Hand-over after the visit. The customer runs robot ball-game days for schools, and builds and mends its own field equipment. They want a competition ball-shooting robot, driven by radio. One is needed a year.

**The game**
- The ball is cloth-covered and weighs 1.25 kg. It is nominally 610 mm across, but is often pumped up to 630.
- The robot takes the ball off the floor while driving, and keeps hold of it when driving and turning.
- It throws the ball at 5.5 m/s or more, at any angle from 55 to 70° above the floor. It must be ready for the next ball within 3 s.
- It drives at 3.5 m/s on flat indoor carpet. Matches last two and a half minutes, and robots of equal weight ram each other.

**Event rules**
- A string round the frame, without bumpers, measures at most 2,845 mm.
- At the start nothing stands outside the bumpers. In play nothing reaches more than 508 mm past the frame.
- Mass is at most 54.4 kg without battery and bumpers.
- Padded bumpers protect all four corners, between 50 and 250 mm above the floor.
- Power comes from one sealed 12 V, 18 Ah battery, 181 × 167 × 76 mm, behind a 120 A breaker. Any compressed air is limited to 8.3 bar stored and 4.1 bar working.

**Safety and service**
- Pressing stop must not start any movement.
- A robot that is ready to throw must be made safe without throwing, even with the power off.
- The crew changes a wheel between matches, in ten minutes, with hand tools.

**The maker**
A sheet-metal and machining shop. It has no aluminium welder, and won't make moulds or dies for a single machine.

**Design reasoning**

## What the ball and the string leave me

At 5.5 m/s the ball carries ½ × 1.25 × 5.5² = 19 J. The string allows a frame of 686 × 740 mm with its corners trimmed, so a 630 mm ball fills nearly the whole plan. It has to sit above the drive, and the machinery goes under it and into the corners.

The load cases are a full throw, a throw without a ball, a ram from the side, and the intake dropping when the ball leaves it.

## Four choices

| Question | Chosen | Rejected, at the brief's limits |
|---|---|---|
| Throw | Latex slingshot | An air cylinder of 40 mm bore at 5.5 m/s swallows 6.9 l/s at 4.1 bar, or 2,100 l/min of free air; small valves pass a fraction of that. Two 150 mm spinning wheels beside the ball, each squeezing it 25 mm, need 610 − 50 + 300 = 860 mm of width, so they overhang the 740 mm frame, out over the bumpers |
| Release | Drum freed by a dog clutch | Unwinding the winch: 221 rpm on a 25 mm radius gives 0.58 m/s |
| Intake | Roller on a four-bar | One arm on the rear link's pivot would need to be 513 mm long folded and 775 mm long deployed |
| Wheels | Eight, the middle four 3 mm lower | Four at the corners turn on a 543 mm wheelbase instead of 181, with about three times the scrub |

## Throwing from the corners

Four posts rise from an eight-sided cradle. Cords run from a central pusher over sheaves in the post tips to travelling spools, which stretch eight latex skeins. The draw is 250 mm and the spools travel 220.

I estimate 470 N at full draw and 69 J stored. The ball and about 1.2 kg of moving sling at 6.5 m/s take ½ × 2.45 × 6.5² = 52 J, which leaves 17 J for losses.

Each cord pulls 470 / (4 × 0.94) = 125 N. It turns back over its sheave, so about 250 N runs down the post, almost along its axis. Light 19 mm tube is enough: even 125 N straight across it, 318 mm above its bolts, would give under 80 MPa, against 240 for 6061-T6.

Stiff arms of 7075 keep the cords clear of the ball. If nobody loads a ball, ten rubber rings on the stem stop the pusher. I estimate 42 J, 34 mm of squash and 3.4 kN, so a 6 mm plate leads that blow into two box beams under the deck.

## Holding 470 N, and letting it down

The drum needs 470 × 0.025 = 11.8 N m; with friction I allow 16. The 24:1 gearmotor is rated at 14 and stalls near 46. The overload comes only at the end of a pull of under a second.

A ratchet holds the draw without power. Two air cylinders pull the dog with 880 N, against an estimated 265 N greased or 530 N dry. Springs keep the dog engaged, so losing air can't fire the sling. A lanyard lifts the pawl, and the winch's motor and gearing then slow the drum as the sling goes down.

## Aiming and loading with one axis

The cradle tilts from 35° back to 87° forward about an axis 497 mm high. Throws at 55 to 70° need 35 to 20° of forward tilt. At 87° it lies open to the incoming ball.

A worm gearmotor gives 17 × 38/13 = 50 N m at the cradle. A 12 kg cradle with its centre 0.2 m off the axis needs 24 N m, and the ball 1.25 × 9.81 × 0.38 = 4.7. The chain pulls 50 / 0.0577 = 870 N. The worm locks itself, so there is no brake.

## Getting the ball over the bumpers

The roller's surface runs at 7.5 m/s. Its two motors are rated for 3.4 N m together, or 55 N at the tyre, against a 12 N ball.

The front links stand on rockers, so the ball lifts the roller by up to 134 mm and is squeezed by about 30 at most. When the ball leaves, the head drops back. I estimate 600 N on each front link and 1,700 N on each cylinder rod, and doublers on the side rails bear their pins.

Two 20 mm cylinders move the intake. Folding is the harder stroke, at its start: 2 × 108 N × 0.10 m = 21.6 N m, against 17 N m if all 7 kg hung at the roller.

## Driving and being rammed

Two 2.42 N m motors a side through 7.14:1 give 34.6 N m at stall. Half the robot's 618 N weight at a friction of 1 needs only 309 × 0.051 = 15.8 N m, so the wheels slip first. At slip the 7075 output gear sees 15.8 / 0.02875 = 550 N, about 110 MPa at the tooth root.

With half the robot on one wheel, the outer bearing takes about 650 N. A ram from the side goes from foam and plywood into the outer rail, then through struts into the side rail and through a post into the upright.

## Pieces for a shop without a welder or moulds

| Family | Material | Process, and what it asks |
|---|---|---|
| Pan, end members, uprights, cradle | 5052-H32, mostly 2 and 3 mm | Laser and brake; inside bend radius equals thickness, but 5 mm on the cord keepers; riveted flanges |
| Side rails, posts, beams, rear links | 6061-T6 tube | Sawn and drilled; spacers where bolts would crush the tube |
| Doublers | 6061-T6, 6 and 8 mm | Laser, drilled in a jig |
| Drive wheels, tilt hubs, spools, spacers | 6061-T6 | Turned from bar; wheels also milled and broached |
| Axles, large gears, drum | 7075-T6 | Hexagon bar sawn and tapped; gears hobbed |
| Pinions, dog, winch shaft | 42CrMo4 | Turned; hobbed, milled or broached |
| Ratchet, pawl, shift fork | Wear steel 450 HB | Laser |
| Side plates, front links, guards | Polycarbonate | Routed; guards bowed hot |
| Tank saddles, drum shroud | PETG | Printed |
| Bumpers | Plywood, foam, cloth | Routed, cut, wrapped |

Motors, chains, belts, bearings, cylinders, valves and electronics are bought, apart from a small board for the tilt sensor.

## Leads and hoses across moving joints

The cradle's leads climb the left upright, away from the tilt chain, and hang in a loop to two bushings near the tilt axis. The roller's wires run inside the right rear link. The intake's hoses lie in free bights over the side rails. The intake valve shuts both its outlets when power goes, because one with a detent would let a stroke run on. A bleed screw at each outlet lets the trapped air go; if the head has stopped halfway, it must be held first.

## Building and mending

1. Rivet the frame flat, then fit axles, chains and gearboxes.
2. Add electronics, air parts and the tilt drive, then the wheels.
3. Build the cradle on the bench and hang it on its pins.
4. Fit the intake, then the leads and hoses.
5. Fit the tilt chain, then the latex with the air vented, then the outer rails and bumpers.

To change a wheel, undo two bumper bolts, four outer-rail screws and the wheel's end screw.

## Check against the brief

The fixed covers called for below aren't in the model that follows, and they hold up its release.

| Target | Verdict |
|---|---|
| Pick up and keep a 610 to 630 mm ball | To be tested; needs a tyre friction of 1 or more |
| 5.5 m/s | To be tested; estimate 6.5 |
| 55 to 70° | Met, with the intake out: 35 to 20° of forward tilt, out of 87 |
| Ready in 3 s | To be tested; about 1 s to cock, up to 0.75 s to tilt |
| 3.5 m/s | Met at a full 12 V: 3.97 m/s free, with 160 N of thrust left at 3.5 before gear losses and carpet drag. Missed below 12 × 3.5 / 3.97 = 10.6 V at the motors: measure the sag, and gear it faster if need be |
| String 2,845 mm | To be measured on the built frame: 2,843 as drawn, over the screw heads |
| Inside the bumpers at the start | Met, folded: the rear guard reaches furthest, 391 mm from the middle against the bumper's 429 |
| Reach 508 mm | Met: 447, at the front guard's top edge |
| 54.4 kg | To be tested; estimate 63 − 5.9 − 5 = 52 kg, before the covers called for below |
| Bumpers 50 to 250 mm high | Met as drawn, with foam round all four corners: 57 to 190 standing level, and 52 at the low end when the robot rocks onto its end wheels. Hung 4 mm lower, that end would come down to 48 and miss by 2. Treads are changed at 1 mm of wear: on the end wheels alone it lowers that end by 1.7, to just over 50. That leaves no room for build tolerance or tread squash, so measure it loaded, and change the end treads sooner if it falls short. The front links are 70 mm wide, and clear the bumpers' trim by 3 when lowered; at 74 they would clear it by 1.4 |
| Battery and air limits | Met: one sealed 12 V, 18 Ah block, 181 × 167 × 76 mm, behind a 120 A breaker; the pressure switch is set to 6.8 bar and the regulator to 4.1. If the switch sticks, the relief valve, set to 7.5, is bought to pass the compressor's full flow at no more than 10% above that: 7.5 × 1.1 = 8.25. Set to 8.6, it would open only past the limit. The cost is stored air: above working pressure the tanks' 1.14 l give 3.1 l of free air, against 4.8 if filled to 8.3 |
| Stop starts no movement | Met at rest or cocked: shut intake valve, worm, ratchet and sprung clutch hold. Missed in motion: stopped in mid-draw, the sling can drop back 8 mm to the next tooth, and a clutch still held out after a throw springs back in. An intake stroke already begun runs up against the air that the valve traps; how soon the head then halts has to be tested. Question to the buyer: may the sling settle by that tooth, and the clutch close? Its spring keeps lost air from firing the sling |
| Safe without a throw or power | To be tested; the lanyard needs about 80 N. Without power the controller may not brake the winch motor, so the sling's speed has to be worked out first |
| Ramming | To be tested |
| Wheel in ten minutes | To be tested |
| Match of 2.5 minutes | Not shown: the battery's charge and the compressor's flow have to be worked out. Out and in, the intake takes 0.7 l of free air |
| Driven by radio | Wireless bridge fitted; range to be tested |

The weak spots are my own trade-offs. There are only about 2 kg and 2 mm in hand on mass and string. The roller must stop once the ball is in, or the ball won't seat. The floating head needs doublers because it drops. The winch runs briefly above its rating, 16 N m on 14: its maker has to confirm that, or a stronger unit goes in. Chains and gears are open, so the robot belongs in a fenced field. Crew and pupils still come near it, so chains, belts, gears and clutch must have fixed covers wherever a finger reaches. That need is missed: the covers' shapes, their fixings and their clearance from cradle, leads and hoses have to be worked out, and their weight comes out of those 2 kg. The spools are 29 mm long and pass the tilt chain by about 7 mm, which lets its cover in between; at 35 they would leave only about 3.

design.py (build123d, millimetres) builds the pieces and their assembly, and ends with product, the parts list, where each made piece names the folder of its shop programs. Its other words: bodies: what moves as one, the first standing still; joins: how the copies of a body hold; joints: a tree, each at 0 in the pose drawn; stops: copies that meet at the end of a range; loops: pins that close a linkage; couples: gears, screws, belts and cables; followers: pushed along until they touch; rolls: how it runs on the floor; springs: their two ends; cables: drawn only; order: each copy with the way it comes from, and how far; show: about six seconds of the product at work; along: threaded on before the wire is fixed; slings: cloth or cord fast to two bodies; yearly: how many are made in a year; spec: the ratings, loads, sizes and flows of such a product; drives: what moves each axis; tools: tool points with their payload. Part 1 of 6:

FILE: design.py
"""Competition ball-shooting robot: eight-wheel base, tilting slingshot cradle and four-bar roller intake."""

import math
from contextlib import contextmanager
from functools import partial

from build123d import *

# The roller end is the front (+x). Pairs of sizes are (x, z) on the robot; a size named _Y counts outward from the middle.


def polar(radius, angle, about=(0, 0)):
    return about[0] + radius * math.cos(math.radians(angle)), about[1] + radius * math.sin(math.radians(angle))


def bearing_to(a, b):
    return math.degrees(math.atan2(b[1] - a[1], b[0] - a[0]))


def tan(angle):
    return math.tan(math.radians(angle))


def cos(angle):
    return math.cos(math.radians(angle))


def sin(angle):
    return math.sin(math.radians(angle))


def wrap_centres(links, pitch, teeth, radii):
    """Distance between the axes of two wheels that a chain or belt of so many pitches wraps."""
    centres = links * pitch / 3
    for _ in range(60):
        lean = math.asin((radii[0] - radii[1]) / centres)
        centres = (links - teeth[0] * (0.5 + lean / math.pi) - teeth[1] * (0.5 - lean / math.pi)) * pitch / 2 / math.cos(lean)
    return centres


def pitch_radius(pitch, teeth):
    return pitch / 2 / sin(180 / teeth)


# Stock and fasteners
SHEET, THIN, FOIL, PLATE = 3, 2, 1.5, 6
CHAMFER = 0.5
HEX, HEX_BORE = 12.7, 12.75  # 1/2 inch hexagon shaft, and its broached bore
RIVET_D, RIVET_HOLE, RIVET_HEAD = 4.8, 5, (9.5, 1.6)
CLEAR = {3: 3.4, 4: 4.5, 5: 5.5, 6: 6.6, 8: 9}
PITCH = {3: 0.5, 4: 0.7, 5: 0.8, 6: 1, 8: 1.25}
HEX_BEARING = (28.58, 7.94, 31.1, 1.6)  # FR8 with a hexagon bore: outside, width, flange, flange thickness
SMALL_BEARING, SMALL_BORE = (22, 6, 25, 1.5), 10  # F6900
JOURNAL, HEX_SEAT, SMALL_SEAT = SMALL_BORE - 0.01, 28.57, 21.99  # the seats are 0.01 tight
BUSH_PRESS = 0.04  # a sintered bush stands so much over its H7 seat
CIRCLIP, PIN_CIRCLIP = (11.5, 1, 1.1), (9.6, 1, 1.1)  # DIN 471 12 x 1 and 10 x 1: groove, thickness, groove's width
CIRCLIP_SHAFT = 12

# Frame
FRAME_X, FRAME_Y = 343, 370  # half sizes; a string round the frame stays under 2,845
PAN_Z = 17.5
FLOOR_Z = PAN_Z + THIN
RAIL_W, RAIL_H, RAIL_WALL, RAIL_Y = 25.4, 76.2, 3, 310
RAIL_IN, RAIL_OUT, RAIL_TOP = RAIL_Y - RAIL_W / 2, RAIL_Y + RAIL_W / 2, FLOOR_Z + RAIL_H
RAIL_X = FRAME_X - 2 * SHEET
PAN_RIVETS_X = (-315, -180, -45, 45, 180, 315)
END_RIVETS = [(326, y) for y in (-240, -80, 80, 240)]
END_TOP_RIVETS_X = (307, 324)
END_TOP_W, END_FOOT_W, END_FOOT_Y = 45, 28, 295
END_TOP = RAIL_TOP + SHEET
END_HOLE_D, END_HOLE_PITCH, END_HOLES = 48, 87, 6
END_SLOT, END_SLOT_PITCH, END_SLOTS = (22, 20), 32, 9
HOSE_HOLE, BUSHING = (319, 156), (9.5, 12.5, 14.7, 1.6, 10.3)  # a snap bushing for a 1/2 inch hole: bore, body, head, head's height, length
OUTER_RAIL_Z, OUTER_EAR_Z, OUTER_RAIL_TAB, OUTER_RAIL_END = (72, 130), (54, 92), 31, 34  # the low ends pass under the bumpers' brackets
OUTER_BOLTS = [(350, sum(OUTER_EAR_Z) / 2 + dz) for dz in (-10, 10)]  # y, z
STRUT_X, STRUT_W, STRUT_Z, STRUT_RIVETS_Z = 188, 36, (42, 90), (53, 79)  # between the wheels
RAIL_POST, RAIL_POST_D, RAIL_POST_THREAD = (20, 113), 16, 14
PAN_WINDOWS = [((-60, 195), (120, 120)), ((-60, -195), (120, 120)), ((195, 200), (70, 110)), ((60, -200), (60, 120))]

# Drive: the two middle wheels of a side stand lower than the end wheels
WHEEL_D, RIM_D, RIM_T, WHEEL_W, WHEEL_HUB_D, SPOKE_W, SPOKES, WINDOW_R = 102, 92, 4, 25.4, 30, 5, 5, 4.5
WHEEL_Y, WHEEL_BOSS_D, DROP = 330.6, 18, 3
DRIVE_CHAIN = dict(pitch=6.35, links=74, teeth=(17, 17), roller=3.3, inside=3.1, width=7.9, height=6, tooth=2.8, play=0.35)  # 04C-1
AXLE_PITCH = 181
AXLES = [((k - 1.5) * AXLE_PITCH, WHEEL_D / 2 + DROP * (k in (0, 3))) for k in range(4)]
OUTPUT = AXLES[1]
SPROCKET_W, SPROCKET_ROW = 22, 5.5
SPROCKET_Y = RAIL_IN - HEX_BEARING[3] - SPROCKET_W
AXLE_END_Y = WHEEL_Y + WHEEL_W
END_FLOAT = 0.25  # a shaft stands so far proud of its hubs, so that the end screws leave the bearings free
AXLE_THREAD, ROLLER_THREAD = 14, 16

# Drive gearbox, 7.14 : 1
MODULE, GEAR_W, BACKLASH = 1.25, 10, 0.1
PINION_TEETH, CLUSTER_TEETH, SECOND_TEETH, OUTPUT_TEETH, PINION_SHIFT = 14, 50, 23, 46, 0.3
CLUSTER_ANGLE, MOTOR_ANGLES = 35, (-25, 85)
CLUSTER = polar(MODULE * (SECOND_TEETH + OUTPUT_TEETH) / 2, CLUSTER_ANGLE, OUTPUT)
MOTORS = [polar(MODULE * (PINION_TEETH + CLUSTER_TEETH) / 2, angle, CLUSTER) for angle in MOTOR_ANGLES]
INNER_PLATE_Y, OUTER_PLATE_Y, FIRST_STAGE_Y, SECOND_STAGE_Y = 233, 266, 242, 254
GEARBOX_BOLTS = [(-128, 51), (-112, 85), (22, 51), (11, 85)]
SPACER_HOLE, SPIGOT_HOLE, SPIGOT_L, SPIGOT_PLAY, SPACER_BORE = 12, 8, 2.8, 0.04, 5.2  # the spacers' spigots locate the plates on the rail
GEAR_HUB_D, ENCODER_STUB = 18, (6, 3.5, 12.5)  # the stub: diameter, from, to
CLUSTER_SPAN = (INNER_PLATE_Y + PLATE + SMALL_BEARING[3] + 0.1, OUTER_PLATE_Y - SMALL_BEARING[3] - 0.1)
OUTPUT_HUB_Y = INNER_PLATE_Y + PLATE + HEX_BEARING[3]
MOTOR_D, MOTOR_L, MOTOR_PILOT, MOTOR_SCREWS, MOTOR_SHAFT, KEY = 63.5, 110, 19, 50.8, (8, 32), (2, 10)  # 2.5 inch motor face
PINION_BORE = MOTOR_SHAFT[0] + 0.03
ENCODER_ANGLES = (90, 225)
ENCODER_SCREWS = [polar(21, angle, OUTPUT) for angle in ENCODER_ANGLES]

# Bumpers
BOARD_T, BUMPER_H, BUMPER_Z = 18, 127, 59  # over 50 even when the robot rocks onto its end wheels
BOARD_X, BOARD_Y, GAP_Y = 346, 371, 161  # inner faces of the boards, and half the gap at each end
ROLL_D, ROLL_BORE, CLOTH, CLOTH_RETURN = 64.5, 20, 1, 22
BUMPER_DEPTH = BOARD_T + ROLL_D
TRIM_LEG, TRIM_DOWN, TRIM_GAP, END_TRIM_L = 21, 11, 55, 206  # the gap clears the rear link's foot
SIDE_TRIM_SCREWS, END_TRIM_SCREWS = (-325, -130, 130, 325), (20, END_TRIM_L - 20)
SIDE_STAPLES, END_STAPLES, STAPLE_UP = (-240, -80, 80, 240), (40, 150), 7  # low enough to pass under the outer rail as the bumper goes on
CORNER_SCREWS_Z, WOOD_PILOT, BOARD_SINK = (22, 63.5, 105), 2.8, 8.2
BUMPER_BOLT, BUMPER_BRACKET_W, BUMPER_SCREWS_Z = (318, 274), 36, (118, 140)

# Uprights and tilt drive
PIVOT, TILT, TILT_RANGE = (-48, 497), 1.3, (-35, 87)  # forward, the front posts stop just over the bumpers
UPRIGHT_FRONT, UPRIGHT_REAR = ((63, 104), (-5, 480)), ((-17, 104), (-74, 463))  # where the flanges begin to bend
UPRIGHT_FLANGE, UPRIGHT_HEAD = 10, 52
UPRIGHT_HOLES = [((-8, 316), 48), ((-21, 392), 44), ((18, 150), 24)]  # the lowest passes cables
UPRIGHT_RIVETS = [(-8, 34), (46, 34), (53, 85)]
DOUBLER_T, DOUBLER_RIVETS = 8, [(-14, 174), (38, 174), (-26, 245), (25, 245), (-43, 355), (6, 355), (-54, 414), (-3, 416)]
DOUBLER = [(-17, 41, 5), (34, 41, 5), (34, 60, 20), (48, 96, 20), (61, 114, 10), (5, 424, 6), (-68, 424, 6), (-17, 104, 40)]
HUB_CIRCLE = 47.6  # the usual six-hole hub pattern
PIN_SCREWS = [polar(HUB_CIRCLE / 2, 30 + 60 * k) for k in range(6)]
HUB_BOLTS = [polar(HUB_CIRCLE / 2, angle) for angle in (60, 120, 240, 300)]
HUB_D, HUB_NECK_D, HUB_END_Y, HUB_BORE = 60, 30, 319.5, 17
TILT_BUSH = (16, 22, 13, 28, 3)  # bore, outside, length in the hub, flange, flange thickness
PIN_D, PIN_JOURNAL_L, PIN_TAIL_D, PIN_END_Y, MAGNET = 15.95, 22, 10, 246.5, (6, 3)  # the magnet stands 1.3 from the chip
PIN_SHIM, PIN_FLOAT = (10.1, 16, 1), 0.2  # the float is set with thinner or thicker shims
TILT_CHAIN = dict(pitch=9.525, links=102, teeth=(38, 13), roller=6.35, inside=5.7, width=13.5, height=8.2, tooth=5.3, play=0.05)  # 06B-1
TILT_CHAIN_Y, TILT_SPROCKET_T, TILT_CHAIN_ANGLE = 300.5, TILT_CHAIN["tooth"], -74  # outside the spools' sweep at every tilt and draw
TURNBUCKLE = (10, 40)  # it takes up the chain, and travels 123 in the middle of the front run
TILT_RADII = [pitch_radius(TILT_CHAIN["pitch"], n) for n in TILT_CHAIN["teeth"]]
TILT_CENTRES = wrap_centres(TILT_CHAIN["links"], TILT_CHAIN["pitch"], TILT_CHAIN["teeth"], TILT_RADII)
TILT_MOTOR = polar(TILT_CENTRES, TILT_CHAIN_ANGLE, PIVOT)
HUB_FACE_Y = TILT_CHAIN_Y - TILT_SPROCKET_T / 2
WORM_Y, WORM_SCREWS, WORM_PILOT = TILT_CHAIN_Y - 17, [(x, z) for x in (-26, 26) for z in (-26, 20)], 26
WORM_BOLTS = [(x, 85) for x in (71, 95, 119)]
LIMIT_R, LIMIT_SCREWS, LIMIT_LEAD = 41, 16, 10  # the flag's edge, which trips a switch, runs so many degrees ahead of its middle
LIMIT_ANGLES = [90 + way * ((TILT_RANGE[1] - TILT_RANGE[0]) / 2 + LIMIT_LEAD) for way in (1, -1)]
LAMP, LAMP_HOLE, LAMP_RIVETS, LAMP_LEG = (95, -324, 184), 30.5, (16, 34), 12
LEAD_TIE, LEAD_TIE_SPAN = (-32, 436), 9  # on the left upright, where the cradle's leads leave it

# Cradle, in its own axes: the origin on the tilt axis, z along the shot, r along a diagonal
WALL_R, CORNER_R, LEAN = 262, 287, 12
WALL_LOW, WALL_NOTCH, WALL_TOP, WALL_TAB = -63, 62, 102, (64, 24)
WALL_RIVETS = (-120, -80, -40, 40, 80, 120)
END_WALL_HOLES = [((104, 44), (44, 54)), ((36, 35), (38, 38)), ((100, -33), (28, 30)), ((52, -35), (30, 34)), ((0, -35), (30, 34))]
SIDE_WALL_HOLES = [((112, 42), (44, 50)), ((92, -36), (30, 30))]
LEAD_HOLES = [(22, -49), (42, -49)]  # in the left wall, near the tilt axis
CORNER_HOLES = [((46, 38), (46, 46)), ((35, -39), (36, 44)), ((76, -36), (30, 30)), ((34, 84), (22, 22))]
CORNER_LOW, CORNER_RIVETS, RIB_RIVETS, RIB_RIVET_OFF = -85, (-66, -34, 34, 66), (-70, 18, 66), 13
DECK_Z, DECK_RIM = -14, 9
DECK_HOLES = [(150, 0, 90), (-170, 0, 90), (0, 185, 56), (0, -185, 56), (135, 125, 80), (135, -125, 80), (-155, 115, 70), (-155, -115, 70)]
RIB_LOW, RIB_BAR, RIB_TOP, RIB_HOLE = -207, -140, 246, ((248, -156), 44)
RIB_KNEE = ((146, RIB_BAR), (226, -92))
CORE_W, CORE_WALL, CORE_RIVETS = 50.8, 3, (-192, -155)
POST_W, POST_WALL, POST_FROM, POST_TO = 19.05, 1.6, 170, 560
POST_R = CORNER_R + (SHEET + POST_W / 2) / cos(LEAN)
TONGUE_ROOT, TONGUE_TIP, TONGUE_TOP, TONGUE_RIVETS = 84, 21, 316, (260, 306)  # the corner plate tapers up behind its post
PACKER = (15.4, 70, 6.35)
POST_BOLTS, GUARD_RIVETS = (190, 230), (332, 400, 470)
SHEAVE_AT, SHEAVE_D, SHEAVE_W, SHEAVE_ROOT_D, CORD_D = 548, 32, 8, 23, 3  # the flanges run so close under the keeper that a slack cord can't pass
RIB_SLOT_W, RIB_SLOT_L, SHEAVE_SLOT, SHEAVE_SLOT_R = 3.3, RIB_TOP - POST_FROM + 3, (8.6, 31), 2
SHEAVE_BEARING, SHEAVE_SEAT, SHEAVE_BORE, SHEAVE_RACE_D = (5, 16, 5), 15.99, 13, 8.5  # 625: bore, outside, width
KEEPER_UP, KEEPER_W, KEEPER_R = 17, 19, 5
SPOOL_R, SPOOL_LEAN, LOWER_SPOOL, UPPER_SPOOL = 336, 8.4, -199, 119  # the spools' line, and their places along it
SPOOL_D, SPOOL_CORE_D, SPOOL_FLANGE, SPOOL_W, SPOOL_BOSS = 44, 20, 3, 22, (12, 7)
YOKE_GAP, YOKE_R, YOKE_PIN, YOKE_EYE, RIB_EDGE = 4, 6.5, (-22, 22), 36, -6.8
YOKE_SLEEVE_D, YOKE_OVERRUN, YOKE_HEEL = 8, (12, 16), 8  # the slot runs on below and above the yoke's travel
YOKE_BUMPER, YOKE_BUMPER_X = (30, 8), -24  # two rubber rings on each rib stop its yoke, which brings up to 3.5 J
LATEX_D, STRAP_W, STRAP_T = 7, 25, 1.5
GUARD_APEX, GUARD_LEAN, GUARD_R, GUARD_ARC, GUARD_LOW, GUARD_TOP = 298.5, 6, 700, 11, 305, 531
BALL_D, BALL_BACK = 630, 20  # the folded roller holds the ball against the rear guard
BALL_SEAM, BALL_TURN = (2, 0.5), (-3, -19, 5)

# Sling: four stiff arms under the webbing keep the cords clear of the ball, so that it is driven over the whole draw.
# 470 N at full draw store 69 J, and throw the ball at about 6.5 m/s
DRAW, OVERDRAW, SLING_Z = 250, 12, 20  # the winch has come to rest before the pusher meets its lower stop
CAP_W, CAP_Z, CAP_FOOT_D, CAP_THREAD, CAP_DRILLED = 32, (30, 54), 20, 12, 14
ARM_T, ARM_W, ARM_KNEE, ARM_ANGLE, ARM_L, ARM_EYE_D = 4, 16, (110, 58), 32, 198, 6
ARM_EYE, ARM_SCREWS, STRAP_SPAN = polar(ARM_L, ARM_ANGLE, ARM_KNEE), [(-10, 36), (10, 48)], (12, 184)
ARM_OFF = (CAP_W + ARM_T) / 2
ARM_TURN = bearing_to((0, 0), (ARM_EYE[0], ARM_OFF))  # each arm lies on one face of the cap, which is turned so that the eyes are on the diagonals
WHIPPING, WHIPPING_FROM = (7, 25), (75, 20)  # on the cords' doubled ends: from the yoke, and from the arm


def cord_run(rise):
    """A sling cord's length from the arm's eye to the top of its sheave, with the pusher risen so far."""
    eye, sheave = (ARM_EYE[0], ARM_EYE[1] + rise), polar(SHEAVE_AT, 90 - LEAN, (POST_R, 0))
    return math.dist(eye, sheave) + (SHEAVE_ROOT_D + CORD_D) / 2 * math.radians(bearing_to(eye, sheave))


YOKE_TRAVEL = round(cord_run(0) - cord_run(DRAW))  # released, the skeins are still stretched by an eighth

# Winch
STEM_D, GUIDE_LOW = 16, -40
BUFFER, BUFFER_RINGS = (36, 8), 10  # sized for a shot without a ball, when the pusher brings 42 J: they give 34, at 3.4 kN
GUIDE_D, GUIDE_FLANGE_D, GUIDE_PILOT, GUIDE_SCREWS = 24, 62, 3.3, [polar(21, angle) for angle in (0, 120, 240)]
GUIDE_PLATE, GUIDE_RIVET_Y = (170, 100), 35
WINCH_CORD_X, WINCH_CORD_D, DRAW_SWITCH_AT = -25, 4, (0, 39)
DRUM_D, DRUM_FLANGE_D, DRUM_W, DRUM_BUSH, BUSH_PROUD = 46, 62, 28, (12, 16), 0.5
KNOT_POCKET, KNOT_R, KNOT_ANGLE, CORD_HOLE = (9.5, 14), 15, 60, (5, -9)  # diameter and depth; diameter and place along the barrel
DRAG_WASHER = (26, 42, 3)  # felt, squeezed to 2.5: it drags at 0.2 N m
SHROUD_R, SHROUD_ARC, SHROUD_BOSS_D = (32, 36), (100, 300), 10
SHROUD_SCREWS = [polar(38, angle) for angle in (160, 250)]
WINCH_R = (DRUM_D + WINCH_CORD_D) / 2
WINCH, DRUM_TURN = (WINCH_CORD_X - WINCH_R, -85), round(math.degrees(DRAW / WINCH_R))
BEAM_X, BEAM, BEAM_WALL, BEAM_L = -59.5, (50.8, 25.4), 1.6, 514  # their ends lie under the deck's flanges, next to the side walls
BEAM_RIVETS = [(x, side * y) for x in (-15, 15) for side in (-1, 1) for y in (GUIDE_RIVET_Y, 120, 225)]  # from a beam's middle
DECK_RIVETS = [(end * BEAM_X + x, y) for end in (-1, 1) for x, y in BEAM_RIVETS]
GUIDE_RIVETS = [(x, y) for x, y in DECK_RIVETS if abs(y) == GUIDE_RIVET_Y]
WINCH_RIVETS = [(BEAM_X + x, y) for x in (-15, 15) for y in (-62, -30, 2)]
WINCH_TOP = DECK_Z - BEAM[1]
MOTOR_CHEEK_Y, END_CHEEK_Y, WINCH_PILOT, SOCKET_Y = -86, 19.5, 30, -100
WINCH_SCREWS = [(x * MOTOR_SCREWS / 2, z * MOTOR_SCREWS / 2) for x in (-1, 1) for z in (-1, 1)]
RATCHET_Y, RATCHET_R, RATCHET_ROOT, RATCHET_TEETH = -73.5, 30, 26, 20
PAWL_PIVOT, PAWL_SPRING, PAWL_TAIL_TOP = (38, 24), (56, 9.5, 0.7), 28  # from the winch axis; the spring's place, outside and wire
PAWL_EYE, PAWL_LEVER_W = (38.5, -54), 11
DOG_D, DOG_Y, DOG_GROOVE, CLUTCH_STROKE = 56, (-53, -22), (44, 6.3, 5), 12.7
JAWS, JAW = 3, (20, 5, 40)  # inner radius, height, degrees
DOG_HUB, DOG_SLIDE = 32, 32.12  # the hexagon that the dog slides on, and its bore; hub and jaws are greased
DRUM_FACE_Y = -DRUM_W / 2 - SHEET
CLUTCHES = [(-62, 9), (62, -9)]  # two cylinders, from the winch axis
CLUTCH_HOLES = [(x, z) for x in (-19, 19) for z in (-19, 19)]
CLUTCH_SCREWS = [(x + u, z + v) for x, z in CLUTCHES for u, v in CLUTCH_HOLES]
FORK_Y = DOG_Y[0] + DOG_GROOVE[2] + (DOG_GROOVE[1] - PLATE) / 2
SENSOR_BOARD, SENSOR_LOW, SENSOR_HOLES, SENSOR_STANDOFF = (66, 48), -9, [(-27, 22), (27, 22)], 15
SENSOR_PLUG = (0, 33)

# Intake: the roller draws a ball off the floor over the bumpers' corners and the lowered front posts. The head floats: each front
# link stands on a rocker, so the ball lifts the roller by up to 134 and is squeezed by 30 at most. The roller stops once the ball is in.
LINK_FOOT, LINK_L, LINK_ANGLE = (24, 202), 395, 126.5
FRONT_TOP, FRONT_L, FRONT_ANGLE = (70, 448), 372, 121.3
FRONT_R, FRONT_WIDEST = (18, 35, 30), 35  # radii at the foot, at the widest place and at the top
LINK_TOP, FRONT_FOOT = polar(LINK_L, LINK_ANGLE, LINK_FOOT), polar(-FRONT_L, FRONT_ANGLE, FRONT_TOP)
ROCKER_PIVOT, ROCKER_Y, ROCKER_STOP_R, ROCKER_SLOT_W, FLOAT = (132, 170), 343, 42, 10.4, 45
ROCKER_STOP = polar(ROCKER_STOP_R, -90, ROCKER_PIVOT)
ROCKER_DOUBLER = [(146, 28, 5), (168, 28, 5), (168, 156, 20), (146, 182, 10), (118, 182, 10), (118, 112, 10), (146, 82, 20)]
ROCKER_DOUBLER_RIVETS, DOUBLER_PIN_HOLE = [(157, 38 + 23 * k) for k in range(3)], 6.2  # between wheel and strut
LINK_W, LINK_T, LINK_WALL, LINK_Y, LINK_PAST = 38.1, 25.4, 1.6, 354.2, 19
LINK_IN = LINK_Y - LINK_T / 2
GUSSET_PIN, GUSSET_SPAN = (100, 50), (40, 226)
GUSSET_RIVETS = [(68 + 25.4 * k, y) for k in range(6) for y in (-7.2, 7.2)]
RAM_TOP = polar(GUSSET_PIN[1], LINK_ANGLE + 90, polar(GUSSET_PIN[0], LINK_ANGLE, LINK_FOOT))
RAM_FOOT, RAM_STROKE, RAM_EYE_W = (-300, 146), 115, 12
RAM_L = math.dist(RAM_TOP, RAM_FOOT)
CYLINDER_DOUBLER = [
    (-RAIL_X, 22, 5), (-316, 22, 5), (-292, 74, 15), (-208, 74, 5), (-208, 104, 20), (-282, 166, 15), (-320, 166, 15), (-320, 126, 15), (-299, 110, 8),
    (-299, 95, 5), (-RAIL_X, 95, 5)
]  # behind the rear wheel; the bumper's bracket slides through its notch
CYLINDER_DOUBLER_RIVETS = [(-327, 32), (-327, 84), (-217, 84)]  # their heads lie outside the wheel
CRANK, BASE_LINE = math.hypot(*GUSSET_PIN), math.dist(LINK_FOOT, RAM_FOOT)
INTAKE_SWING = round(
    math.degrees(
        math.acos(
            (CRANK**2 + BASE_LINE**2 - (RAM_L + RAM_STROKE) ** 2) / (2 * CRANK * BASE_LINE)
        ) - math.acos((CRANK**2 + BASE_LINE**2 - RAM_L**2) / (2 * CRANK * BASE_LINE))
    ) - 0.05,
    1
)
LINK_BUSH, SLEEVE_D, SLEEVE_JOURNAL, COLLAR_D, SLEEVE_PLAY = (12, 16), 10, 9.9, 16, 0.3
SIDE_PLATE_Y = 333
FRONT_Y = LINK_Y - PLATE / 2
SIDE_PLATE = [
    (-232, 489, 14), (88, 411, 30), (148, 532, 150), (224, 607, 30), (298, 612, 48), (303, 690, 10), (326, 706, 5), (326, 767, 5), (283, 788, 5),
    (244, 761, 5), (226, 729, 20), (-238, 535, 14)
]
TIES_ALONG, TIE_DOWN, BEAM_TIES_Y = (0.06, 0.29, 0.5, 0.73, 0.97), 7, (-300, -205, -130)
FRONT_BRACKET_RIVETS, REAR_BRACKET_RIVETS, BRACKET_RIVET_Y = (128, 152, 210, 282), (-284, -262, -240), 306
ANCHOR, ANCHOR_D, ANCHOR_THREAD, ASSIST_L, ASSIST_HALF = (298, 178), (20, 15), 11, 458, 11
ASSIST_Y = SIDE_PLATE_Y + PLATE + 0.5
ROLLER, ROLLER_D, ROLLER_CORE_D, ROLLER_W, ROLLER_Y = (246, 665), 124, 106, 20, (55, 311)
HOUSING_D, HOUSING_SEAT_D, HOUSING_FLANGE = 42, 34, 3
ROLLER_END_Y = SIDE_PLATE_Y + PLATE + HOUSING_FLANGE + HEX_BEARING[3]
BELT_PITCH, BELT_TEETH, PULLEY_TEETH, BELT_W, PULLEY_W, PULLEY_HUB = 5, 78, (60, 18), 9, 14, (36, 14)  # HTD 5M
PULLEY_RADII = [n * BELT_PITCH / 2 / math.pi for n in PULLEY_TEETH]
BELT_CENTRES, BELT_ANGLE = wrap_centres(BELT_TEETH, BELT_PITCH, PULLEY_TEETH, PULLEY_RADII), 61
ROLLER_MOTOR, MOTOR_PLATE_Y, ROLLER_PILOT = polar(BELT_CENTRES, BELT_ANGLE, ROLLER), 288, 20
SMALL_MOTOR_HOLES = [(0, 15), (0, -15)]
ROLLER_MOTOR_SCREWS = [polar(y, BELT_ANGLE + 90) for _, y in SMALL_MOTOR_HOLES]
HOOD, HOOD_R, HOOD_TAB, HOOD_HOLE_IN = [(324, 708), (324, 766), (283, 786), (246, 760)], 3, 15, 11  # the beam's outer corners
HOOD_STANDOFFS, HOOD_BOLTS = [(0, 26), (1, 23), (2, 21)], [(0, 9), (0, 42), (2, 37)]  # facet, and distance along it
HOOD_LEAD_Y, BELT_TAKE_UP = 160, (-2.5, 1)  # the motors are set in to fit their belts, and out to tighten them
FORK_AT_Y, FORK_HALF, FORK_H, FORK_RIVETS, BLADE_RIVETS = 252, 8, 16, (12, 30), [(14, 10.5), (30, 10.5)]
FRONT_GUARD_FOOT, FRONT_GUARD_LEAN, FRONT_GUARD_H, FRONT_GUARD_HALF = (276, 800), 10, 214, (258, 276)
FIN_W, FIN_H, FIN_RIVETS = 15, 48, (9, 24, 39)

# Electrics and air on the pan: middle, size, and half the distance of the two screws
UNITS = {
    "Distribution board": ([(-55, 0)], (190, 110, 32), (80, 0)),
    "Motor controller": ([(x, y) for y in (-88, 88) for x in (-165, -91, -17, 57)], (69, 48, 24), (26, 0)),
    "Robot controller": ([(-249, 0)], (88, 180, 88), (0, 75)),
    "Digital breakout": ([(-180, 190)], (70, 140, 20), (0, 55)),
    "Compressor relay": ([(-262, 135)], (60, 42, 26), (22, 0)),
    "Storage manifold": ([(-262, 218)], (26, 90, 26), (0, 30)),
    "Compressor": ([(-262, -187)], (54, 150, 110), (0, 55)),
    "Regulator": ([(-182, -150)], (40, 40, 40), (12, 0)),
    "Valve island": ([(-182, -228)], (64, 60, 42), (24, 0)),
    "Radio converter": ([(130, -150)], (40, 50, 22), (0, 16)),
    "Radio bridge": ([(222, -212)], (130, 105, 28), (50, 0)),
}
BATTERY, BATTERY_X, BATTERY_STRAP_W, BATTERY_STOP = (167, 181, 76), 203, 50, (120, 30, 22)  # 18 Ah block on its side
BATTERY_STOP_RIVETS = [(14, -40), (14, 40)]
TANK_D, TANK_L, TANK_X, TANKS, SADDLE_X, SADDLE_T = 70, 230, 183, [(208, 112), (140, 62)], (122, 250), 16  # the tanks' y and z
SADDLE_SPAN, SADDLE_SCREWS_Y, SADDLE_MOUTH, SADDLE_LIP, SADDLE_WALL, SADDLE_BORE = (100, 240), (112, 226), 120, 13, 5, TANK_D - 0.08
SADDLE_BASE, SADDLE_WINDOW, TANK_TIE = 16, ((217, 30), 22), (4.8, 1.3)
PLUG, PLUG_RIVETS_Y, PLUG_BRACKET_W = (262, -205, 174), (-220, -190), 56
BREAKER, BREAKER_SIZE, BREAKER_STUDS = (-319, -3 * END_SLOT_PITCH), (48, 78, 24), 24  # in the rear bumpers' gap, clear of all links
BREAKER_SCREWS = [(0, -END_SLOT_PITCH), (0, END_SLOT_PITCH)]


# ---------------------------------------------------------------- sketch and sheet-metal features

FOOT = (Align.CENTER, Align.CENTER, Align.MIN)
HEAD = (Align.CENTER, Align.CENTER, Align.MAX)


def outline(*corners, mode=Mode.ADD):
    """A polygon in the current sketch; a corner is (x, y), or (x, y, radius) if it is rounded."""
    points, stations = [Vector(c[0], c[1]) for c in corners], []
    for k, (corner, here) in enumerate(zip(corners, points)):
        back, on = (points[k - 1] - here).normalized(), (points[(k + 1) % len(points)] - here).normalized()
        if len(corner) > 2 and corner[2]:
            half = back.get_angle(on) / 2
            stations.append(
                (
                    here + back * (corner[2] / tan(half)), here + (back + on).normalized() * (corner[2] / sin(half) - corner[2]),
                    here + on * (corner[2] / tan(half))
                )
            )
        else:
            stations.append((here,))
    edges = [Edge.make_three_point_arc(*s) for s in stations if len(s) > 1]
    edges += [Edge.make_line(a[-1], b[0]) for a, b in zip(stations, stations[1:] + stations[:1]) if (a[-1] - b[0]).length > 1e-6]
    add(Face(Wire(edges)), mode=mode)


def lobes(*circles, mode=Mode.ADD):
    """The outline round circles (x, y, radius), given counter-clockwise."""
    normals = [
        bearing_to(a, b) - math.degrees(math.acos((a[2] - b[2]) / math.dist(a[:2], b[:2]))) for a, b in zip(circles, circles[1:] + circles[:1])
    ]
    edges = []
    for k, circle in enumerate(circles):
        sweep, following = (normals[k] - normals[k - 1]) % 360, circles[(k + 1) % len(circles)]
        edges.append(Edge.make_three_point_arc(*[polar(circle[2], normals[k] - sweep * f, circle) for f in (1, 0.5, 0)]))
        edges.append(Edge.make_line(polar(circle[2], normals[k], circle), polar(following[2], normals[k], following)))
    add(Face(Wire(edges)), mode=mode)


def holes(diameter, *points):
    with Locations(*[tuple(p) for p in points]):
        Circle(diameter / 2, mode=Mode.SUBTRACT)


def windows(pairs):
    """Round or oval windows ((x, y), (width, height)), on both sides of the middle."""
    for (x, y), (width, height) in pairs:
        with Locations(*{(x, y), (-x, y)}):
            if width == height:
                Circle(width / 2, mode=Mode.SUBTRACT)
            else:
                SlotOverall(height, width, rotation=90, mode=Mode.SUBTRACT)


def tab(width, length, radius=4):
    """A flange's outline, from its bend outward."""
    outline((-width / 2, 0), (width / 2, 0), (width / 2, length, radius), (-width / 2, length, radius))


def bend(panel, start, end, angle, thickness, radius=None):
    """Bends the sheet along the edge start-end of the panel (the metal lies to its left; a positive angle folds toward the panel's z).
    Gives the flange's plane: its origin in the middle of the edge, y away from the bend."""
    a, b = panel.from_local_coords(tuple(start)), panel.from_local_coords(tuple(end))
    edge, half = Plane((a + b) / 2, x_dir=a - b, z_dir=panel.z_dir), (a - b).length / 2
    radius = radius or thickness
    axis = Axis(edge.from_local_coords((0, 0, thickness + radius if angle > 0 else -radius)), edge.x_dir * math.copysign(1, angle))
    section = Face(Wire.make_polygon([edge.from_local_coords((x, 0, z)) for x, z in ((-half, 0), (half, 0), (half, thickness), (-half, thickness))]))
    add(Solid.revolve(section, abs(angle), axis))
    turn = Axis((0, 0, 0), axis.direction)
    return Plane(axis.position + (edge.origin - axis.position).rotate(turn, abs(angle)), x_dir=edge.x_dir, z_dir=edge.z_dir.rotate(turn, abs(angle)))


def on(panel, *points):
    """Points of the piece, as seen in a panel's sketch."""
    return [(p.X, p.Y) for p in (panel.to_local_coords(Vector(point)) for point in points)]


def hexagon(across_flats, mode=Mode.ADD):
    RegularPolygon(across_flats / 2, 6, major_radius=False, mode=mode)


def hexagon_bore(across_flats=HEX_BORE):
    with BuildSketch() as bore:
        hexagon(across_flats)
    extrude(bore.sketch, amount=200, both=True, mode=Mode.SUBTRACT)


def turned(*corners, mode=Mode.ADD):
    """Revolves a half section of (radius, z) about z."""
    with BuildSketch(Plane.XZ) as section:
        outline(*corners)
    revolve(section.sketch, Axis.Z, mode=mode)


def outside(*steps):
    """The half section over steps (diameter, from z, to z), with both ends chamfered."""
    points = [(d / 2, z) for d, low, high in steps for z in (low, high)]
    (r0, z0), (r1, z1) = points[0], points[-1]
    return [(0, z0), (r0 - CHAMFER, z0), (r0, z0 + CHAMFER), *points[1:-1], (r1, z1 - CHAMFER), (r1 - CHAMFER, z1), (0, z1)]


def bore(diameter):
    Cylinder(diameter / 2, 2000, mode=Mode.SUBTRACT)


def tapped_end(thread, depth, z, way):
    """A tapped hole on the axis, from the face at z inward (way is 1 or -1), with its tap drill and point."""
    core, drilled = (thread - PITCH[thread]) / 2, depth + 2 * PITCH[thread]
    turned(
        *[
            (r, z + way * down)
            for r, down in ((0, 0), (thread / 2, 0), (thread / 2, depth), (core, depth), (core, drilled), (0, drilled + core / tan(59)))
        ],
        mode=Mode.SUBTRACT
    )


def cross_holes(diameter, panel, *points, depth=None):
    """Holes square to a plane, right through or so deep behind it."""
    with BuildSketch(panel) as circles:
        with Locations(*[tuple(p) for p in points]):
            Circle(diameter / 2)
    extrude(circles.sketch, amount=-(depth or 1000), both=not depth, mode=Mode.SUBTRACT)


def block(x, y, z, mode=Mode.ADD):
    """A box between the given pairs of coordinates."""
    with Locations((sum(x) / 2, sum(y) / 2, sum(z) / 2)):
        Box(abs(x[1] - x[0]), abs(y[1] - y[0]), abs(z[1] - z[0]), mode=mode)


def peg(diameter, start, way, length, mode=Mode.ADD):
    """A cylinder from a point along a direction."""
    with Locations(Plane(start, z_dir=way).location):
        Cylinder(diameter / 2, length, align=FOOT, mode=mode)


def gear_teeth(teeth, shift=0):
    """An involute spur gear's outline, 20 degrees, with a tooth on +x."""
    pitch = MODULE * teeth / 2
    base, root, tip = pitch * cos(20), pitch - MODULE * (1.25 - shift), pitch + MODULE * (1 + shift)
    involute = lambda r: math.degrees(math.tan(math.acos(base / r)) - math.acos(base / r)) if r > base else 0
    half = lambda r: math.degrees((MODULE * (math.pi / 2 + 2 * shift * tan(20)) - BACKLASH) / (2 * pitch)) + involute(pitch) - involute(r)
    form = max(base, root + 0.3 * MODULE)
    foot, edges = half(form) + math.degrees(0.2 * MODULE / root), []
    for at in (360 * k / teeth for k in range(teeth)):
        for side in (-1, 1):
            edges.append(Edge.make_line(polar(root, at + side * foot), polar(form, at + side * half(form))))
            edges.append(Edge.make_three_point_arc(*[polar(r, at + side * half(r)) for r in (form, (form + tip) / 2, tip)]))
        edges.append(Edge.make_three_point_arc(*[polar(tip, at + side * half(tip)) for side in (-1, 0, 1)]))
        edges.append(Edge.make_line(polar(root, at + foot), polar(root, at + 360 / teeth - foot)))
    add(Face(Wire(edges)))


def jaws(z):
    """Cuts the dog clutch's jaws, the first on +x, from a boss that begins at z."""
    (inner, height, angle), pitch = JAW, 360 // JAWS
    peg(2 * inner, (0, 0, z), (0, 0, 1), height, Mode.SUBTRACT)
    with BuildSketch(Plane.XY.offset(z)) as gaps:
        for turn in range(0, 360, pitch):
            outline((0, 0), polar(DOG_D, turn + angle / 2), polar(DOG_D, turn + pitch - angle / 2))
    extrude(gaps.sketch, amount=height, dir=(0, 0, 1), mode=Mode.SUBTRACT)


def local(origin, *points):
    return [(p[0] - origin[0], p[1] - origin[1], *p[2:]) for p in points]


# ---------------------------------------------------------------- frame

def unit_screws():
    return [(x + way * dx, y + way * dy) for places, _, (dx, dy) in UNITS.values() for x, y in places for way in (-1, 1)]


PAN_RAIL_RIVETS = [(x, side * RAIL_Y) for x in PAN_RIVETS_X for side in (-1, 1)]
PAN_END_RIVETS = [(end * x, y) for end in (-1, 1) for x, y in END_RIVETS]
PAN_STOP_RIVETS = [(BATTERY_X + end * (BATTERY[0] / 2 + x), y) for end in (-1, 1) for x, y in BATTERY_STOP_RIVETS]
SADDLE_SCREWS = [(x, y) for x in SADDLE_X for y in SADDLE_SCREWS_Y]


def make_floor_pan():
    with BuildPart() as pan:
        with BuildSketch():
            RectangleRounded(2 * RAIL_X, 2 * RAIL_OUT, 4)
            holes(RIVET_HOLE, *PAN_RAIL_RIVETS, *PAN_END_RIVETS, *PAN_STOP_RIVETS)
            holes(CLEAR[4], *unit_screws(), *SADDLE_SCREWS)
            for middle, size in PAN_WINDOWS:
                with Locations(middle):
                    RectangleRounded(*size, 12, mode=Mode.SUBTRACT)
            with Locations(*[(BATTERY_X, side * (BATTERY[1] / 2 + 1.5)) for side in (-1, 1)]):
                SlotOverall(BATTERY_STRAP_W + 7, 5, mode=Mode.SUBTRACT)  # for the battery strap
        extrude(amount=THIN)
    return pan.part


RAIL_TOP_HOLES = [
    *[(end * x, 0) for end in (-1, 1) for x in END_TOP_RIVETS_X],
    *[(x, RAIL_Y - BRACKET_RIVET_Y) for x in (*FRONT_BRACKET_RIVETS, *REAR_BRACKET_RIVETS)]
]
RAIL_MIDDLE = (0, FLOOR_Z + RAIL_H / 2)
STRUT_RIVETS = [(end * STRUT_X, z) for end in (-1, 1) for z in STRUT_RIVETS_Z]
RAIL_SIDE_HOLES = [*UPRIGHT_RIVETS, *STRUT_RIVETS, *ROCKER_DOUBLER_RIVETS, *CYLINDER_DOUBLER_RIVETS]


def make_side_rail_right():
    with BuildPart() as rail:
        with BuildSketch(Plane.YZ):
            Rectangle(RAIL_W, RAIL_H)
            Rectangle(RAIL_W - 2 * RAIL_WALL, RAIL_H - 2 * RAIL_WALL, mode=Mode.SUBTRACT)
        extrude(amount=RAIL_X, both=True)
        cross_holes(HEX_SEAT, Plane.XZ, *local(RAIL_MIDDLE, *AXLES))
        cross_holes(SPIGOT_HOLE, Plane.XZ, *local(RAIL_MIDDLE, *GEARBOX_BOLTS, *WORM_BOLTS))
        cross_holes(SPACER_HOLE, Plane.XZ.offset(RAIL_WALL - RAIL_W / 2), *local(RAIL_MIDDLE, *GEARBOX_BOLTS, *WORM_BOLTS), depth=RAIL_WALL)
        cross_holes(RIVET_HOLE, Plane.XZ.offset(RAIL_W / 2), *local(RAIL_MIDDLE, *RAIL_SIDE_HOLES), depth=RAIL_WALL)
        cross_holes(RIVET_HOLE, Plane.XY.offset(RAIL_H / 2), *RAIL_TOP_HOLES, depth=RAIL_WALL)
        cross_holes(RIVET_HOLE, Plane.XY.offset(RAIL_WALL - RAIL_H / 2), *[(x, 0) for x in PAN_RIVETS_X], depth=RAIL_WALL)
    return rail.part


def make_side_rail_left():
    return mirror(make_side_rail_right(), Plane.XZ)


def make_end_member():
    """A pierced channel; x runs across the robot, y up from the floor, and the flanges fold to -z."""
    low, high, half, face = FLOOR_Z + 2 * SHEET, END_TOP - 2 * SHEET, FRAME_Y - SHEET, FRAME_X - SHEET
    with BuildPart() as member:
        with BuildSketch():
            outline((-half, low, 3), (half, low, 3), (half, high, 3), (-half, high, 3))
            holes(END_HOLE_D, *[((k - (END_HOLES - 1) / 2) * END_HOLE_PITCH, (low + high) / 2) for k in range(END_HOLES)])
            holes(CLEAR[4], *[(side * y, z) for side in (-1, 1) for y, z in OUTER_BOLTS])
        extrude(amount=SHEET)
        top = bend(Plane.XY, (RAIL_OUT, high), (-RAIL_OUT, high), -90, SHEET)
        with BuildSketch(top):
            tab(2 * RAIL_OUT, END_TOP_W - 2 * SHEET)
            with Locations((0, END_TOP_W / 2 - SHEET)), GridLocations(END_SLOT_PITCH, 0, END_SLOTS, 1):
                RectangleRounded(*END_SLOT, 4, mode=Mode.SUBTRACT)
            for side in (-1, 1):
                holes(
                    RIVET_HOLE,
                    *on(
                        top, *[(side * RAIL_Y, 0, x - face) for x in END_TOP_RIVETS_X], *[(side * y, 0, BUMPER_BOLT[0] - face) for y in PLUG_RIVETS_Y]
                    )
                )
                holes(CLEAR[6], *on(top, (side * BUMPER_BOLT[1], 0, BUMPER_BOLT[0] - face)))
                holes(BUSHING[1] + 0.2, *on(top, (side * HOSE_HOLE[1], 0, HOSE_HOLE[0] - face)))
        extrude(amount=SHEET)
        foot = bend(Plane.XY, (-END_FOOT_Y, low), (END_FOOT_Y, low), -90, SHEET)
        with BuildSketch(foot):
            tab(2 * END_FOOT_Y, END_FOOT_W - 2 * SHEET)
            holes(RIVET_HOLE, *on(foot, *[(y, 0, x - face) for x, y in END_RIVETS]))
        extrude(amount=SHEET)
    return member.part


def make_outer_rail():
    """Backs the side bumper above the axles, and bears on two struts and a post; it is unbolted to change a wheel. y is up from the floor."""
    half, (low, high), (ear_low, ear_high) = FRAME_X - 3 * SHEET, OUTER_RAIL_Z, OUTER_EAR_Z
    step = half - OUTER_RAIL_END
    right = [
        (step - 10 - low + ear_low, low, 10), (step - 10, ear_low, 5), (half, ear_low), (half, ear_high), (step, ear_high, 10),
        (step - high + ear_high, high, 20)
    ]
    with BuildPart() as rail:
        with BuildSketch():
            outline(*right, *[(-x, *rest) for x, *rest in reversed(right)])
        extrude(amount=SHEET)
        for end in (-1, 1):
            ear = bend(Plane.XY, *[(end * half, z) for z in OUTER_EAR_Z][::end], -90, SHEET)
            with BuildSketch(ear):
                tab(ear_high - ear_low, OUTER_RAIL_TAB - SHEET)
                holes(CLEAR[4], *on(ear, *[(0, z, y - FRAME_Y + SHEET) for y, z in OUTER_BOLTS]))
            extrude(amount=SHEET)
    return rail.part


def make_rail_strut():
    """A channel that stands out from the side rail between two wheels, and leads a blow on the bumper into it. y is up from the floor."""
    half, (low, high), reach = STRUT_W / 2 - 2 * SHEET, STRUT_Z, FRAME_Y - SHEET - RAIL_OUT
    with BuildPart() as strut:
        with BuildSketch():
            outline((-half, low), (half, low), (half, high), (-half, high))
            holes(RIVET_HOLE, *[(0, z) for z in STRUT_RIVETS_Z])
        extrude(amount=SHEET)
        corners = [(low, 2 * SHEET, 0), (high, 2 * SHEET, 0), (OUTER_RAIL_Z[1] - 2, reach, 3), (OUTER_RAIL_Z[0], reach, 3)]
        for end in (-1, 1):
            leg = bend(Plane.XY, *[(end * half, z) for z in STRUT_Z][::end], 90, SHEET)
            with BuildSketch(leg):
                outline(*[(*on(leg, (0, z, out))[0], radius) for z, out, radius in corners])
            extrude(amount=SHEET, dir=leg.z_dir)
    return strut.part


def make_rail_post():
    """On the doubler; it props the outer rail under the rear link's pivot."""
    with BuildPart() as post:
        turned(*outside((RAIL_POST_D, 0, FRAME_Y - 2 * SHEET - RAIL_OUT - DOUBLER_T)))
        tapped_end(6, RAIL_POST_THREAD, 0, 1)
    return post.part


def limit_screws():
    return [polar(LIMIT_SCREWS / 2, angle + turn, polar(LIMIT_R, angle, PIVOT)) for angle in LIMIT_ANGLES for turn in (-90, 90)]


UPRIGHT_ANGLE = bearing_to(*UPRIGHT_FRONT)
LAMP_ROOT = polar(2 * SHEET, UPRIGHT_ANGLE - 90, polar((LAMP[2] - UPRIGHT_FRONT[0][1]) / sin(UPRIGHT_ANGLE), UPRIGHT_ANGLE, UPRIGHT_FRONT[0]))
FLANGE_MIDDLE = SHEET + UPRIGHT_FLANGE / 2


def make_upright_right():
    """Drawn in the robot's x and z; the flanges fold inward."""
    (front_low, front_high), (rear_low, rear_high) = UPRIGHT_FRONT, UPRIGHT_REAR
    x, z = PIVOT
    with BuildPart() as upright:
        with BuildSketch():
            outline(
                (rear_low[0], FLOOR_Z + 4, 5), (front_low[0], FLOOR_Z + 4, 5), front_low, front_high, (x + UPRIGHT_HEAD, z + 20, 30),
                (x + 20, z + UPRIGHT_HEAD - 8, 30), (x - UPRIGHT_HEAD, z + UPRIGHT_HEAD - 8, 30), (x - UPRIGHT_HEAD, z - 22, 20), rear_high, rear_low
            )
            for middle, diameter in UPRIGHT_HOLES:
                holes(diameter, middle)
            holes(RIVET_HOLE, *UPRIGHT_RIVETS, *DOUBLER_RIVETS, *[(LEAD_TIE[0] + way * LEAD_TIE_SPAN, LEAD_TIE[1]) for way in (-1, 1)])
            holes(CLEAR[5], *GEARBOX_BOLTS[2:], *[(x + u, z + v) for u, v in PIN_SCREWS])
            holes(CLEAR[4], *limit_screws())
            holes(CLEAR[6], RAIL_POST)
            holes(CLEAR[8], LINK_FOOT)
            holes(TILT_BUSH[0] + 0.2, PIVOT)
        extrude(amount=SHEET)
        front = bend(Plane.XY, front_low, front_high, -90, SHEET)
        with BuildSketch(front):
            tab(math.dist(*UPRIGHT_FRONT), UPRIGHT_FLANGE)
            holes(RIVET_HOLE, *on(front, *[(*polar(-down, UPRIGHT_ANGLE, LAMP_ROOT), -FLANGE_MIDDLE) for down in LAMP_RIVETS]))
        extrude(amount=SHEET)
        with BuildSketch(bend(Plane.XY, rear_high, rear_low, -90, SHEET)):
            tab(math.dist(*UPRIGHT_REAR), UPRIGHT_FLANGE)
        extrude(amount=SHEET)
    return upright.part


def make_upright_left():
    return mirror(make_upright_right(), Plane.XY)


def make_upright_doubler():
    """Riveted to an upright below its head; together they bear the cradle's weight in a blow from the side."""
    with BuildPart() as doubler:
        with BuildSketch():
            outline(*DOUBLER)
            for middle, diameter in UPRIGHT_HOLES:
                holes(diameter, middle)
            holes(CLEAR[5], *GEARBOX_BOLTS[2:])
            holes(CLEAR[6], RAIL_POST)
            holes(CLEAR[8], LINK_FOOT)
            holes(RIVET_HOLE, *DOUBLER_RIVETS)
        extrude(amount=DOUBLER_T)
    return doubler.part

def pivot_bracket(rivets, crown, pins):
    """An angle that stands on the side rail, flush with its outer face."""
    start, end, low = min(rivets) - 10, max(rivets) + 10, RAIL_TOP + 2 * SHEET
    with BuildPart() as bracket:
        with BuildSketch():
            outline((start, low), (end, low), (end, low + 14), *crown, (start, low + 14))
            holes(CLEAR[6], *pins)
        extrude(amount=SHEET)
        foot = bend(Plane.XY, (start, low), (end, low), -90, SHEET)
        with BuildSketch(foot):
            tab(end - start, RAIL_W - 2 * SHEET)
            holes(RIVET_HOLE, *on(foot, *[(x, 0, BRACKET_RIVET_Y - RAIL_OUT + SHEET) for x in rivets]))
        extrude(amount=SHEET)
    return bracket.part


def make_front_bracket_right():
    """Carries the rocker's pivot and stop pin, and the anchor of the assist loop."""
    (x, z), (pivot_x, pivot_z) = ANCHOR, ROCKER_PIVOT
    crown = [
        (x + 14, z + 12, 10), (x - 12, z + 12, 10), (x - 50, ROCKER_STOP[1], 20), (pivot_x + 60, ROCKER_STOP[1], 20), (pivot_x + 14, pivot_z + 12, 10),
        (pivot_x - 14, pivot_z + 12, 10)
    ]
    return pivot_bracket(FRONT_BRACKET_RIVETS, crown, [ROCKER_PIVOT, ROCKER_STOP, ANCHOR])


def make_front_bracket_left():
    return mirror(make_front_bracket_right(), Plane.XY)


def make_rocker_doubler():
    """Riveted to the side rail and clamped to the front bracket; it bears the rocker's two pins when the head drops on its stops."""
    with BuildPart() as doubler:
        with BuildSketch():
            outline(*ROCKER_DOUBLER)
            holes(DOUBLER_PIN_HOLE, ROCKER_PIVOT, ROCKER_STOP)
            holes(RIVET_HOLE, *ROCKER_DOUBLER_RIVETS)
        extrude(amount=DOUBLER_T)
    return doubler.part


def make_rear_bracket_right():
    return pivot_bracket(REAR_BRACKET_RIVETS, [(RAM_FOOT[0] + 8, RAM_FOOT[1] + 13, 10), (RAM_FOOT[0] - 19, RAM_FOOT[1] + 13, 10)], [RAM_FOOT])


def make_rear_bracket_left():
    return mirror(make_rear_bracket_right(), Plane.XY)


def make_cylinder_doubler():
    """Riveted to the side rail and clamped to the rear bracket; it bears the rod eye's pin when the intake runs out or the head drops."""
    with BuildPart() as doubler:
        with BuildSketch():
            outline(*CYLINDER_DOUBLER)
            holes(DOUBLER_PIN_HOLE, RAM_FOOT)
            holes(RIVET_HOLE, *CYLINDER_DOUBLER_RIVETS)
        extrude(amount=PLATE)
    return doubler.part


def make_tilt_motor_bracket():
    """Drawn about the worm gear's output. It stands on three spacers inside the rail, whose spigots take the chain's pull."""
    bolts = local(TILT_MOTOR, *WORM_BOLTS)
    low, start, end = bolts[0][1] - 9, bolts[0][0] - 12, bolts[-1][0] + 11
    with BuildPart() as bracket:
        with BuildSketch():
            outline((-36, -36, 10), (start, low, 6), (end, low, 6), (end, low + 18, 10), (36, 29, 6), (-36, 29, 6))
            holes(WORM_PILOT + 0.3, (0, 0))
            holes(CLEAR[5], *WORM_SCREWS)
            holes(SPIGOT_HOLE, *bolts)
        extrude(amount=PLATE)
    return bracket.part


def make_lamp_bracket():
    """The shelf lies in the sketch plane about the lamp; its leg folds down along the upright's flange."""
    angle, y = 180 - UPRIGHT_ANGLE, -RAIL_OUT + FLANGE_MIDDLE - LAMP[1]
    corner = polar((LAMP[2] - LAMP_ROOT[1]) / sin(UPRIGHT_ANGLE), UPRIGHT_ANGLE, LAMP_ROOT)
    edge, half = corner[0] - LAMP[0] + 2 * THIN * tan(UPRIGHT_ANGLE / 2), LAMP_LEG / 2
    with BuildPart() as bracket:
        with BuildSketch(Plane.XY.offset(-THIN)):
            outline((edge, y - half), (-22, -22, 8), (22, -22, 14), (22, 20, 10), (-16, 20, 4), (-22, y + half, 4), (edge, y + half))
            holes(LAMP_HOLE, (0, 0))
        extrude(amount=THIN)
        leg = bend(Plane.XY.offset(-THIN), (edge, y + half), (edge, y - half), angle - 180, THIN)
        with BuildSketch(leg):
            tab(LAMP_LEG, max(LAMP_RIVETS) + 4)
            holes(RIVET_HOLE, *on(leg, *[(x - LAMP[0], y, z - LAMP[2]) for x, z in (polar(-down, UPRIGHT_ANGLE, LAMP_ROOT) for down in LAMP_RIVETS)]))
        extrude(amount=THIN)
    return bracket.part


PLUG_SCREWS = [(-12, 0), (12, 0)]


def make_plug_bracket():
    """A Z on the front member that holds the battery plug where a hand reaches it; drawn about the shelf's middle."""
    edge, half, drop = FRAME_X - END_TOP_W - PLUG[0] - THIN, PLUG_BRACKET_W / 2, PLUG[2] - END_TOP - 4 * THIN
    shelf = Plane.XY.offset(-THIN)
    with BuildPart() as bracket:
        with BuildSketch(shelf):
            outline((-26, -half, 5), (edge, -half), (edge, half), (-26, half, 5))
            holes(CLEAR[4], *PLUG_SCREWS)
        extrude(amount=THIN)
        web = bend(shelf, (edge, -half), (edge, half), -90, THIN)
        with BuildSketch(web):
            tab(2 * half, drop, 0)
            holes(30, (0, drop / 2))
        extrude(amount=THIN)
        foot = bend(web, (half, drop), (-half, drop), 90, THIN)
        with BuildSketch(foot):
            tab(2 * half, 26)
            holes(RIVET_HOLE, *on(foot, *[(BUMPER_BOLT[0] - PLUG[0], y - PLUG[1], 0) for y in PLUG_RIVETS_Y]))
        extrude(amount=THIN)
    return bracket.part


def make_breaker_plate():
    """Lies on the rear member; drawn about the breaker, whose screw heads hang in two of the member's slots."""
    half, rivets = BREAKER_SIZE[0] / 2 - SHEET, local(BREAKER, *[(-BUMPER_BOLT[0], y) for y in PLUG_RIVETS_Y])
    near, far = BREAKER_SIZE[1] / 2 + SHEET, rivets[0][1] - 10
    with BuildPart() as plate:
        with BuildSketch():
            outline((-half, far, 5), (half, far, 5), (half, near, 5), (-half, near, 5))
            holes(CLEAR[4], *BREAKER_SCREWS)
            holes(RIVET_HOLE, *rivets)
        extrude(amount=THIN)
    return plate.part


def make_battery_stop():
    width, height, foot = BATTERY_STOP
    with BuildPart() as stop:
        with BuildSketch():
            outline((2 * THIN, -width / 2), (foot, -width / 2, 4), (foot, width / 2, 4), (2 * THIN, width / 2))
            holes(RIVET_HOLE, *BATTERY_STOP_RIVETS)
        extrude(amount=THIN)
        with BuildSketch(bend(Plane.XY, (2 * THIN, width / 2), (2 * THIN, -width / 2), 90, THIN)):
            tab(width, height - 2 * THIN)
        extrude(amount=THIN)
    return stop.part


def make_tank_saddle():
    """Two springy jaws, one for each air tank; x runs across the robot, y up from the pan."""
    seats, (inner, outer) = [(y, z - FLOOR_Z) for y, z in TANKS], SADDLE_SPAN
    with BuildSketch() as jaw:
        Circle(TANK_D / 2 + SADDLE_WALL)
        holes(SADDLE_BORE, (0, 0))
        with Locations((SADDLE_LIP + TANK_D / 2, 0)):
            Rectangle(TANK_D, 2 * TANK_D, mode=Mode.SUBTRACT)
        fillet(jaw.vertices().filter_by_position(Axis.X, SADDLE_LIP - 1, SADDLE_LIP + 1), 1.5)
    with BuildPart() as saddle:
        with BuildSketch():
            outline((inner, 0), (outer, 0), (outer, seats[0][1] - 20), seats[0], (seats[0][0] - 20, SADDLE_BASE, 5), (inner, SADDLE_BASE, 3))
            holes(SADDLE_BORE, *seats)
            holes(SADDLE_WINDOW[1], SADDLE_WINDOW[0])
            with Locations(*seats):
                add(jaw.sketch, rotation=SADDLE_MOUTH)
        extrude(amount=SADDLE_T)
        cross_holes(3.4, Plane.XZ, *[(y, SADDLE_T / 2) for y in SADDLE_SCREWS_Y], depth=13)
    return saddle.part


# ---------------------------------------------------------------- drive

WHEEL_BOSS = WHEEL_Y - RAIL_OUT - HEX_BEARING[3]


def make_drive_wheel():
    with BuildPart() as wheel:
        turned(*outside((WHEEL_BOSS_D, -WHEEL_BOSS, 0), (RIM_D, 0, WHEEL_W)))
        with BuildSketch() as pockets:
            Circle(RIM_D / 2 - RIM_T)
            Circle(WHEEL_HUB_D / 2, mode=Mode.SUBTRACT)
            with PolarLocations(RIM_D / 4, SPOKES):
                Rectangle(RIM_D / 2, SPOKE_W, mode=Mode.SUBTRACT)
            fillet(pockets.vertices(), WINDOW_R)
        extrude(amount=WHEEL_W, mode=Mode.SUBTRACT)
        hexagon_bore()
    return wheel.part


TREAD_T, TREAD_WRAP = (WHEEL_D - RIM_D) / 2, 359


def make_tread():
    with BuildPart() as tread:
        with BuildSketch(Plane.XZ):
            outline((RIM_D / 2, 0), (WHEEL_D / 2, 0), (WHEEL_D / 2, WHEEL_W), (RIM_D / 2, WHEEL_W))
        revolve(axis=Axis.Z, revolution_arc=TREAD_WRAP)
    return tread.part


def hexagon_shaft(start, end, across_flats=HEX):
    """Hexagon bar with both ends chamfered across the corners."""
    corners = across_flats / cos(30) / 2
    with BuildSketch(Plane.XY.offset(start)) as bar:
        hexagon(across_flats)
    extrude(bar.sketch, amount=end - start)
    for z, way in ((start, 1), (end, -1)):
        turned((corners - 0.8, z), (corners + 0.2, z), (corners + 0.2, z + way), mode=Mode.SUBTRACT)


def circlip_groove(size, z):
    groove, _, width = size
    turned((groove / 2, z), (groove, z), (groove, z + width), (groove / 2, z + width), mode=Mode.SUBTRACT)


AXLE_L = AXLE_END_Y - SPROCKET_Y + 2 * END_FLOAT
OUTPUT_AXLE_L = AXLE_END_Y + END_FLOAT - INNER_PLATE_Y
OUTPUT_GROOVE = OUTPUT_HUB_Y - HEX_BEARING[1] - END_FLOAT - CIRCLIP[2] - INNER_PLATE_Y


def make_axle():
    with BuildPart() as axle:
        hexagon_shaft(0, AXLE_L)
        tapped_end(6, AXLE_THREAD, 0, 1)
        tapped_end(6, AXLE_THREAD, AXLE_L, -1)
    return axle.part


def make_output_axle():
    """The gearbox's output. Its inner end is turned round for a circlip behind the bearing, and its stub turns in the encoder."""
    (stub, start, end), shoulder = ENCODER_STUB, OUTPUT_GROOVE + CIRCLIP[2]
    with BuildPart() as axle:
        hexagon_shaft(shoulder, OUTPUT_AXLE_L)
        turned(*outside((stub, -end, -start), (CIRCLIP_SHAFT, -start, shoulder + 1)))
        circlip_groove(CIRCLIP, OUTPUT_GROOVE)
        tapped_end(6, AXLE_THREAD, OUTPUT_AXLE_L, -1)
    return axle.part
